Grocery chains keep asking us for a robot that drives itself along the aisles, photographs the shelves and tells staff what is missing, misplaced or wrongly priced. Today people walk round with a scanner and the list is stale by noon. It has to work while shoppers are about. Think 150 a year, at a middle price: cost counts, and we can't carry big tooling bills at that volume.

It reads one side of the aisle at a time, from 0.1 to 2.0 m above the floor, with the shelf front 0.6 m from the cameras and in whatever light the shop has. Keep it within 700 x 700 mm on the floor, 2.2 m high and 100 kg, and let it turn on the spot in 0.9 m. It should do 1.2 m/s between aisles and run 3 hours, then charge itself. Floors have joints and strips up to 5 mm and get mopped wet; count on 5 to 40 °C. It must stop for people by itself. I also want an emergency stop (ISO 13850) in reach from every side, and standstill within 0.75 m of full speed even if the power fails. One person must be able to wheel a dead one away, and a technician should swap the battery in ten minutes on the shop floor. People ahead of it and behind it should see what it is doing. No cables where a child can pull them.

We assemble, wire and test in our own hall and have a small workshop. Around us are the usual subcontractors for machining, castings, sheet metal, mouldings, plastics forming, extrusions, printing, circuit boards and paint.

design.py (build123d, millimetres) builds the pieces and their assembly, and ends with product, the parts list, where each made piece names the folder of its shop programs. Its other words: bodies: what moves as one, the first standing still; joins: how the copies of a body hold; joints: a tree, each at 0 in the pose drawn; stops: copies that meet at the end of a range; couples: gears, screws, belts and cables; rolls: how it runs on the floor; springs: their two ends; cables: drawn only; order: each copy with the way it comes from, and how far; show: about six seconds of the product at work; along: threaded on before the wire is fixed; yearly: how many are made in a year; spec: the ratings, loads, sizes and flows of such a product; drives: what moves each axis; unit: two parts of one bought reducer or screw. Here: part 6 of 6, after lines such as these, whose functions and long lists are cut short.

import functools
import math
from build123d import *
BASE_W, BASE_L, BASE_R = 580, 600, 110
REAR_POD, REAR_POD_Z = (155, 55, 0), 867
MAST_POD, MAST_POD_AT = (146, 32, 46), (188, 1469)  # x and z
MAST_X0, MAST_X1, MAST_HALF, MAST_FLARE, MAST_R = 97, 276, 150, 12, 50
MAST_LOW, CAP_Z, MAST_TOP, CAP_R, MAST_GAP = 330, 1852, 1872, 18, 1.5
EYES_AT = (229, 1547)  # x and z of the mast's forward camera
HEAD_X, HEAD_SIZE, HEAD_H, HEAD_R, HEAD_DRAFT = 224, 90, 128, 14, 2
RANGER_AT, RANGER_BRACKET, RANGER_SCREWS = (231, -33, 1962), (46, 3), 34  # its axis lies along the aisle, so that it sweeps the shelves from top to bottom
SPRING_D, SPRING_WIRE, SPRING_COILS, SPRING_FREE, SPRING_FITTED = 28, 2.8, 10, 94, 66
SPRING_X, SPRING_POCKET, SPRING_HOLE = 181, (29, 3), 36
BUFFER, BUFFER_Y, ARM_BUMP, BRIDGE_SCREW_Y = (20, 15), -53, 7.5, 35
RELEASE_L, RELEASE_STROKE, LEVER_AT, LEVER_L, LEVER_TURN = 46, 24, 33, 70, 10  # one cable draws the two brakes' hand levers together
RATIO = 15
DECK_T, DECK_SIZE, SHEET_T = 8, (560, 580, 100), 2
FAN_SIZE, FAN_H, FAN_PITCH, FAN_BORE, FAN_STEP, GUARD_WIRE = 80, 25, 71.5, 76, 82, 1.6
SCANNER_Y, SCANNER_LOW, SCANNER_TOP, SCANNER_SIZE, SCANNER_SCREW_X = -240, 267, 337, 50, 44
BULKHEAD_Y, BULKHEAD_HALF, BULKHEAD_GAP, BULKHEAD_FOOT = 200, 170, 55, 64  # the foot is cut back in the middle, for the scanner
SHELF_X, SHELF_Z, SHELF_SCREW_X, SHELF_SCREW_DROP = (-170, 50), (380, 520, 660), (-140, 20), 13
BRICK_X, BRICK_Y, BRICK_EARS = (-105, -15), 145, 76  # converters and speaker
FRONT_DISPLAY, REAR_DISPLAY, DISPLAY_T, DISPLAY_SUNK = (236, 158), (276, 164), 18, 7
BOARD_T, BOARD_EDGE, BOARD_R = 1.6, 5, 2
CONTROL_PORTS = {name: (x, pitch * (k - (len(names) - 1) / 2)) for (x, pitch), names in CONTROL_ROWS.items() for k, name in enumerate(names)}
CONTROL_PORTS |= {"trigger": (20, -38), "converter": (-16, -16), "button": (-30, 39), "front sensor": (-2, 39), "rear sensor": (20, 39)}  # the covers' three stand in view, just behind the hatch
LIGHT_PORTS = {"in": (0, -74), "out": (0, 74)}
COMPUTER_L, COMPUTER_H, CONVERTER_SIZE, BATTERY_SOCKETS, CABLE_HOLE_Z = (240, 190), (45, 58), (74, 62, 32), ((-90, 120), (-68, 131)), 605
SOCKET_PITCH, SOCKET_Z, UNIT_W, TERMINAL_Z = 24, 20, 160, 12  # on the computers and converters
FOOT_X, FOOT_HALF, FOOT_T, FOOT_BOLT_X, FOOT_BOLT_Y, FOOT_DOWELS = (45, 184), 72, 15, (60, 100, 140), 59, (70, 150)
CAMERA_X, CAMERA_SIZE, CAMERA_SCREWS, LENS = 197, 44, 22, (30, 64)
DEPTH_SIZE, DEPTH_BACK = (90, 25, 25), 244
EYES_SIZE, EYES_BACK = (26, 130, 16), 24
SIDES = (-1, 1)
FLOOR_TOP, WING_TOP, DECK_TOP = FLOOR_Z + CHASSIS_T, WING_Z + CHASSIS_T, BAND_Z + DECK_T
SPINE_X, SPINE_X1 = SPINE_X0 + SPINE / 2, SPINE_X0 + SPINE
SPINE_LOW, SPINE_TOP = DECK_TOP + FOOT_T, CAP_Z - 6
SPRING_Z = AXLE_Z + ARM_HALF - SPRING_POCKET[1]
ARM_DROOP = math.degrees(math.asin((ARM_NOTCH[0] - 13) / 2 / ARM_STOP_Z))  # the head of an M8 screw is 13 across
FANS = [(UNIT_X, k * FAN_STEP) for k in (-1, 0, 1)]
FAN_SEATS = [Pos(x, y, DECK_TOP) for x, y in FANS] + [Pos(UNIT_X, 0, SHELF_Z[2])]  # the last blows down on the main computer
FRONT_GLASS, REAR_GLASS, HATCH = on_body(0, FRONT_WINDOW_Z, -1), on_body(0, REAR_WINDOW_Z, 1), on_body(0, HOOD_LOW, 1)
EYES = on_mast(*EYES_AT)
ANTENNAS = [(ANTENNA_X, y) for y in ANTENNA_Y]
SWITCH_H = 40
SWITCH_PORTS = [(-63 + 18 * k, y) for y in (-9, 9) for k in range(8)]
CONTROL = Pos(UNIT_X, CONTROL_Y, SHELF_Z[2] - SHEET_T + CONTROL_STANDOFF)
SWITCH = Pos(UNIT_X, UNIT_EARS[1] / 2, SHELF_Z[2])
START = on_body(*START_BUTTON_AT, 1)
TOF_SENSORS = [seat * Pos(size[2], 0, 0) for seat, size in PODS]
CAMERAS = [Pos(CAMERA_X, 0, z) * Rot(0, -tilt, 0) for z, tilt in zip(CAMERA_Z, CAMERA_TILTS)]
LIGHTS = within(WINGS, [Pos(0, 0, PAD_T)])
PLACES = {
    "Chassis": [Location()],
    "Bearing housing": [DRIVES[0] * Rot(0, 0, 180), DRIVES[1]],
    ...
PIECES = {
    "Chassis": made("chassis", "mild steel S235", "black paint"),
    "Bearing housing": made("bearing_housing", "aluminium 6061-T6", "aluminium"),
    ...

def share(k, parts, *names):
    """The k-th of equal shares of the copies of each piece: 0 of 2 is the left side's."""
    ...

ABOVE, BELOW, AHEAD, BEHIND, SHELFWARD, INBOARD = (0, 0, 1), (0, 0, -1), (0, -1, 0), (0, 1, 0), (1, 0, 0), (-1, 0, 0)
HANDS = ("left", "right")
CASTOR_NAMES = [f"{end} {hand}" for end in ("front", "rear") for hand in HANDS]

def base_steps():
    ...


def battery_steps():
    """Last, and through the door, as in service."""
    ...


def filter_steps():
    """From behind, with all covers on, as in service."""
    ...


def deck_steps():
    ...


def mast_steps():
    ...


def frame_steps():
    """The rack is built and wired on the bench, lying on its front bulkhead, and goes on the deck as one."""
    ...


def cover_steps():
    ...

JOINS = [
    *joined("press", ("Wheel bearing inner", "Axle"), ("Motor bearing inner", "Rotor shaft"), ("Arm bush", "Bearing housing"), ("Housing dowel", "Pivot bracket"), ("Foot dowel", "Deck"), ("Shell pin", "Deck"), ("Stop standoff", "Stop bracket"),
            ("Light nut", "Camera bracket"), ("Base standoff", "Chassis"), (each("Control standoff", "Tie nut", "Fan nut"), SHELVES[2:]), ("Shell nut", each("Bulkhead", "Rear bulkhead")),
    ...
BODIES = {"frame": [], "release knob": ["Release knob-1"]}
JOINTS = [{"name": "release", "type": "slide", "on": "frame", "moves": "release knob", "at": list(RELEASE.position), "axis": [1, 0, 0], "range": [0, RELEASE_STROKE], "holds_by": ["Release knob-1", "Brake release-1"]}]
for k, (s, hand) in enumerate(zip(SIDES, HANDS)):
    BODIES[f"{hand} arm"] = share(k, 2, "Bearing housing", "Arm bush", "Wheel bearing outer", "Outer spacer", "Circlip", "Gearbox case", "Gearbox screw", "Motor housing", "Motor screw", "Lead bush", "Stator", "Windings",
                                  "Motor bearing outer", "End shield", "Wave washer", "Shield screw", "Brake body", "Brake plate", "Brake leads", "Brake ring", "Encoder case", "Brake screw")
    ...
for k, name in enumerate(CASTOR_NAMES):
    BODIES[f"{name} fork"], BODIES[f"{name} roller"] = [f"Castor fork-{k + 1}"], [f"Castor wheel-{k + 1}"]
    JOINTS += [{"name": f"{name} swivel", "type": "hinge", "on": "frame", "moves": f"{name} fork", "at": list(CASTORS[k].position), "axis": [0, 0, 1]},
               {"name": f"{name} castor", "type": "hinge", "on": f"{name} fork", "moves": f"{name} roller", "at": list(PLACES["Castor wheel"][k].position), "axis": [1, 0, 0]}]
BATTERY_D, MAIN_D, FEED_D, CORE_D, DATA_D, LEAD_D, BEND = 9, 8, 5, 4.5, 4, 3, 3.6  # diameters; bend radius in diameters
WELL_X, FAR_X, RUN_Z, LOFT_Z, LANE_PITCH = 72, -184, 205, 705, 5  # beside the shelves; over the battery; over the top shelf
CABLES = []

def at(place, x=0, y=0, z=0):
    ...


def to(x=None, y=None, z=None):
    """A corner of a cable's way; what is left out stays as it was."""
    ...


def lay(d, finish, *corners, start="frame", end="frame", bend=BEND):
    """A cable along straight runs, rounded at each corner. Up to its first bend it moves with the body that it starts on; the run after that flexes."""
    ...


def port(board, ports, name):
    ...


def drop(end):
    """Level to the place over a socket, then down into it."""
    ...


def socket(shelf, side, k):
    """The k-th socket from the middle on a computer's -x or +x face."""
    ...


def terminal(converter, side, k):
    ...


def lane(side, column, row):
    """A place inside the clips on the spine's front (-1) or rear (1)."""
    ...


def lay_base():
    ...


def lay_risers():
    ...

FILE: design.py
def lay_body():
    control, far = lambda name: port(CONTROL, CONTROL_PORTS, name), lambda k: FAR_X - 7 * k
    switch = lambda k: at(SWITCH, *SWITCH_PORTS[k], SWITCH_H - 1)
    up = lambda name: (to(y=control(name)[1]), to(z=LOFT_Z), *drop(control(name)))
    lay(FEED_D, "red", terminal(0, 1, 0), to(x=58), to(z=SHELF_Z[0] + SOCKET_Z), to(x=BRICK_X[1]), to(y=1 - COMPUTER_L[0] / 2))
    lay(FEED_D, "red", terminal(0, 1, 1), to(x=42), to(None, *socket(1, 1, -3)[1:]), socket(1, 1, -3))
    lay(MAIN_D, "red", terminal(0, -1, -1), terminal(1, 1, -1))
    lay(MAIN_D, "red", terminal(1, -1, -1), to(x=far(7)), to(y=terminal(2, -1, 1)[1]), terminal(2, -1, 1))
    lay(FEED_D, "red", terminal(3, 1, 0), to(x=42), to(z=SHELF_Z[2] - 60), to(x=far(5)), to(y=control("converter")[1] - 4, z=LOFT_Z + 10), *drop(control("converter")))
    lay(DATA_D, "orange", terminal(3, 1, 1), to(x=42), to(z=SHELF_Z[2] - 45), to(far(0), control("regulated")[1]), *up("regulated"))
    lay(FEED_D, "yellow", terminal(1, -1, 0), to(x=far(5)), to(y=SWITCH.position.Y, z=SHELF_Z[2] + 20), at(SWITCH, -UNIT_W / 2, 0, 20))
    lay(DATA_D, "orange", terminal(2, -1, -1), to(x=far(0) + 7), to(y=control("logic")[1], z=SHELF_Z[1] + 60), *up("logic"))
    lay(LEAD_D, "grey", control("serial"), to(z=LOFT_Z), to(x=WELL_X - 14), to(z=socket(1, 1, 3)[2]), to(y=socket(1, 1, 3)[1]), socket(1, 1, 3))
    for k, (x, y) in enumerate(FANS):
        lay(LEAD_D, "black", (x - FAN_SIZE / 2, y + 25, DECK_TOP + FAN_H - 4 - 6 * k), to(x=far(k)), *up(f"fan {k + 1}"))
    lay(LEAD_D, "black", at(FAN_SEATS[-1], -FAN_SIZE / 2, 25, 4), to(x=far(0) + 8), *up("fan 4"))
    lay(LEAD_D, "white", (-DECK_SIZE[0] / 2 - 0.9, -8, DECK_TOP), to(z=DECK_TOP + 14), to(x=far(3)), *up("band"))
    lay(LEAD_D, "grey", at(START, z=-32), at(START, z=-45), to(x=far(2)), *up("button"))
    lay(LEAD_D, "black", at(TOF_SENSORS[0]), at(TOF_SENSORS[0], z=-32), to(x=far(1)), to(z=LOFT_Z + 50), to(y=control("front sensor")[1] - 30), *drop(control("front sensor")))
    lay(LEAD_D, "black", at(TOF_SENSORS[1]), at(TOF_SENSORS[1], z=-28), to(z=REAR_POD_Z + 40), *drop(control("rear sensor")))
    lay(DATA_D, "black", at(FRONT_GLASS, z=1 - DISPLAY_SUNK - DISPLAY_T), at(FRONT_GLASS, z=-BULKHEAD_GAP - 30), to(far(0), socket(1, -1, -1)[1]), to(z=socket(1, -1, -1)[2]), socket(1, -1, -1))
    lay(DATA_D, "black", at(REAR_GLASS, z=1 - DISPLAY_SUNK - DISPLAY_T), at(REAR_GLASS, z=-115), to(x=far(0) + 6), to(y=0), to(z=socket(1, -1, 0)[2]), socket(1, -1, 0))
    lay(LEAD_D, "white", at(PLACES["Speaker"][0], -31, 0, 15), to(x=far(1)), to(None, *socket(1, -1, 1)[1:]), socket(1, -1, 1))
    for s, (x, y) in zip(SIDES, ANTENNAS):
        lay(LEAD_D, "black", (x, y, SHELF_Z[2] - 10), to(z=SHELF_Z[2] - 40), to(45, socket(1, 1, s)[1]), to(z=socket(1, 1, s)[2]), socket(1, 1, s))
    lay(DATA_D, "blue", socket(1, -1, 2), to(x=far(0)), to(z=LOFT_Z + 20), *drop(switch(0)))
    lay(DATA_D, "blue", socket(0, -1, 3), to(x=far(3)), to(z=LOFT_Z + 35), *drop(switch(1)))
    lay(DATA_D, "blue", (0, SCANNER_Y, SCANNER_TOP), to(z=SCANNER_TOP + 40), to(y=-BULKHEAD_Y - 20, z=SHELF_Z[1]), to(z=CABLE_HOLE_Z), to(y=110), to(x=far(0)), to(z=LOFT_Z + 20), *drop(switch(8)))

def lay_mast():
    control = lambda name: port(CONTROL, CONTROL_PORTS, name)

    def to_switch(level, row):
        """Out through the opening in the mast's back and down to a port; the lowest takes the nearest."""
        end = at(SWITCH, *SWITCH_PORTS[7 - level + 8 * (row + 1)], SWITCH_H - 1)
        return to(z=LOFT_Z + 30 + 15 * level), to(x=MAST_X0 - 12), to(40, end[1]), *drop(end)

    for camera, level, row in zip(CAMERAS, (0, 0, 1, 1, 2, 2, 3), (0, -1, -1, 0, -1, 0, 0)):
        start, (x, y) = at(camera, 8, CAMERA_SIZE / 2 - 1.5), lane(1, 2 - level if level else -4, row)
        lay(DATA_D, "blue", start, to(y=y), to(x, z=start[2] - 65 if level else None), *to_switch(level, row))
    x, y = lane(1, -1, -1)
    lay(DATA_D, "blue", (RANGER_AT[0], 0, RANGER_AT[2] - SCANNER_SIZE / 2), to(z=SPINE_TOP - 12), to(y=y), to(x, z=SPINE_TOP - 90), *to_switch(3, -1))
    for k, camera in enumerate(PLACES["Depth camera"]):
        start, (x, y), end = at(camera, DEPTH_SIZE[0] / 2, 0, 10), lane(1, 1 - k, 1), socket(0, 1, 3 - k)
        lay(DATA_D, "black", start, to(y=y + 1), to(x=SPINE_X1 + 10), to(x, y, start[2] - 45), to(z=end[2] + 55 + 14 * k), to(x=MAST_X0 - 7), to(58, end[1]), to(z=end[2]), end)
    (x, y), end = lane(-1, 0, 0), socket(0, 1, -2)
    lay(DATA_D, "black", at(EYES, -EYES_SIZE[0] / 2, 45, -EYES_BACK + 8), at(EYES, -60, 45, -EYES_BACK + 8), (x, y, EYES_AT[1] - 30), to(z=end[2] + 55), to(x=MAST_X0 - 7), to(58, end[1]), to(z=end[2]), end)
    x, y = lane(-1, -1, 1)
    lay(LEAD_D, "black", at(TOF_SENSORS[2]), at(TOF_SENSORS[2], z=-20), at(TOF_SENSORS[2], -55, 0, -20), (x, y, MAST_POD_AT[1] - 80), to(z=LOFT_Z + 15), to(x=WELL_X), to(y=control("mast sensor")[1]), *drop(control("mast sensor")))
    for k, name in enumerate(("front lights", "rear lights")):
        chain, plug = LIGHTS[k::2], lambda board, end: at(board, *LIGHT_PORTS[end], BOARD_T + DATA_D / 2)
        lay(DATA_D, "white", plug(chain[0], "in"), to(z=DECK_TOP + 14), to(SPINE_X1 + 20, SIDES[k] * (FOOT_HALF + 11)), to(x=WELL_X + 10), to(z=SHELF_Z[2] - 45 - 20 * k), to(y=control(name)[1]), to(z=LOFT_Z), *drop(control(name)))
        for low, high in zip(chain, chain[1:]):
            lay(DATA_D, "white", plug(low, "out"), plug(high, "in"))
    trigger = lambda camera, end: at(camera, -4, -12, end * CAMERA_SIZE / 2)
    x, y, _ = trigger(CAMERAS[0], -1)
    lay(LEAD_D, "green", control("trigger"), to(z=LOFT_Z), to(x=WELL_X + 17), to(z=DECK_TOP + 7), to(130, 95), to(x=x), to(y=y), trigger(CAMERAS[0], -1))
    for low, high in zip(CAMERAS, CAMERAS[1:]):
        lay(LEAD_D, "green", trigger(low, 1), trigger(high, -1))


lay_base()
lay_risers()
lay_body()
lay_mast()

product = {
    "name": "Shelf-scanning robot",
    "yearly": 150,
    "pieces": PIECES,
    "bodies": BODIES,
    "joins": JOINS,
    "joints": JOINTS,
    "stops": [{"joint": f"{hand} arm", "at": turn, "between": [f"Bearing housing-{k + 1}", other]} for k, hand in enumerate(HANDS) for turn, other in ((-ARM_DROOP, f"Arm stop screw-{k + 1}"), (ARM_BUMP, f"Buffer-{2 * k + 1}"))],
    "couples": [{"follows": f"{hand} rotor", "drive": f"{hand} wheel", "ratio": RATIO, "between": share(k, 2, "Gearbox input", "Gearbox output"), "unit": True} for k, hand in enumerate(HANDS)]
    + [{"follows": "right lever", "drive": "release", "ratio": LEVER_TURN / RELEASE_STROKE, "cable": True}, {"follows": "left lever", "drive": "right lever", "ratio": 1, "cable": True}],
    # 0.5 N m x 15 x 0.92 gives 6.9 N m at the wheel; the driver limits the peak to 15 A, and holds the speed to 917 of the 1020 degrees a second, which is 1.2 m/s
    "drives": [{"joint": f"{hand} wheel", "by": share(k, 2, "Stator", "Rotor"), "rated": 6.5, "peak": 12, "speed": 1020, "brake": True} for k, hand in enumerate(HANDS)],
    # each spring, 3.9 N/mm, presses its arm down with 110 N: with the drive's own weight a wheel carries 150 N, and follows the floor 14 down and 12 up
    "springs": [{"copy": f"Spring-{k + 1}", "from": [f"{hand} arm", [SIDES[k] * SPRING_X, 0, SPRING_Z]], "to": ["frame", [SIDES[k] * SPRING_X, 0, SPRING_Z + SPRING_FITTED]]} for k, hand in enumerate(HANDS)],
    "rolls": {"along": list(AHEAD), "wheels": [[f"{hand} wheel", f"Tread-{k + 1}"] for k, hand in enumerate(HANDS)] + [[f"{name} castor", f"Castor wheel-{k + 1}"] for k, name in enumerate(CASTOR_NAMES)]},
    "cables": CABLES,
    "order": [*base_steps(), *deck_steps(), *mast_steps(), *frame_steps(), *cover_steps(), *filter_steps(), *battery_steps()],
    "show": [{"light": True, "seconds": 0.5}, {"move": {"roll": 700}, "seconds": 3.5, "steady": True}, {"move": {f"{name} swivel": 180 for name in CASTOR_NAMES}, "seconds": 0.8},
             {"move": {"roll": 0}, "seconds": 1.7}],
    "spec": {"size": [None, BASE_L, MAST_TOP + HEAD_H], "grams": 80000, "volts": 25.6, "watts": 400, "run_hours": 3},  # grams is a first estimate; pieces and cables come to about 90000
}
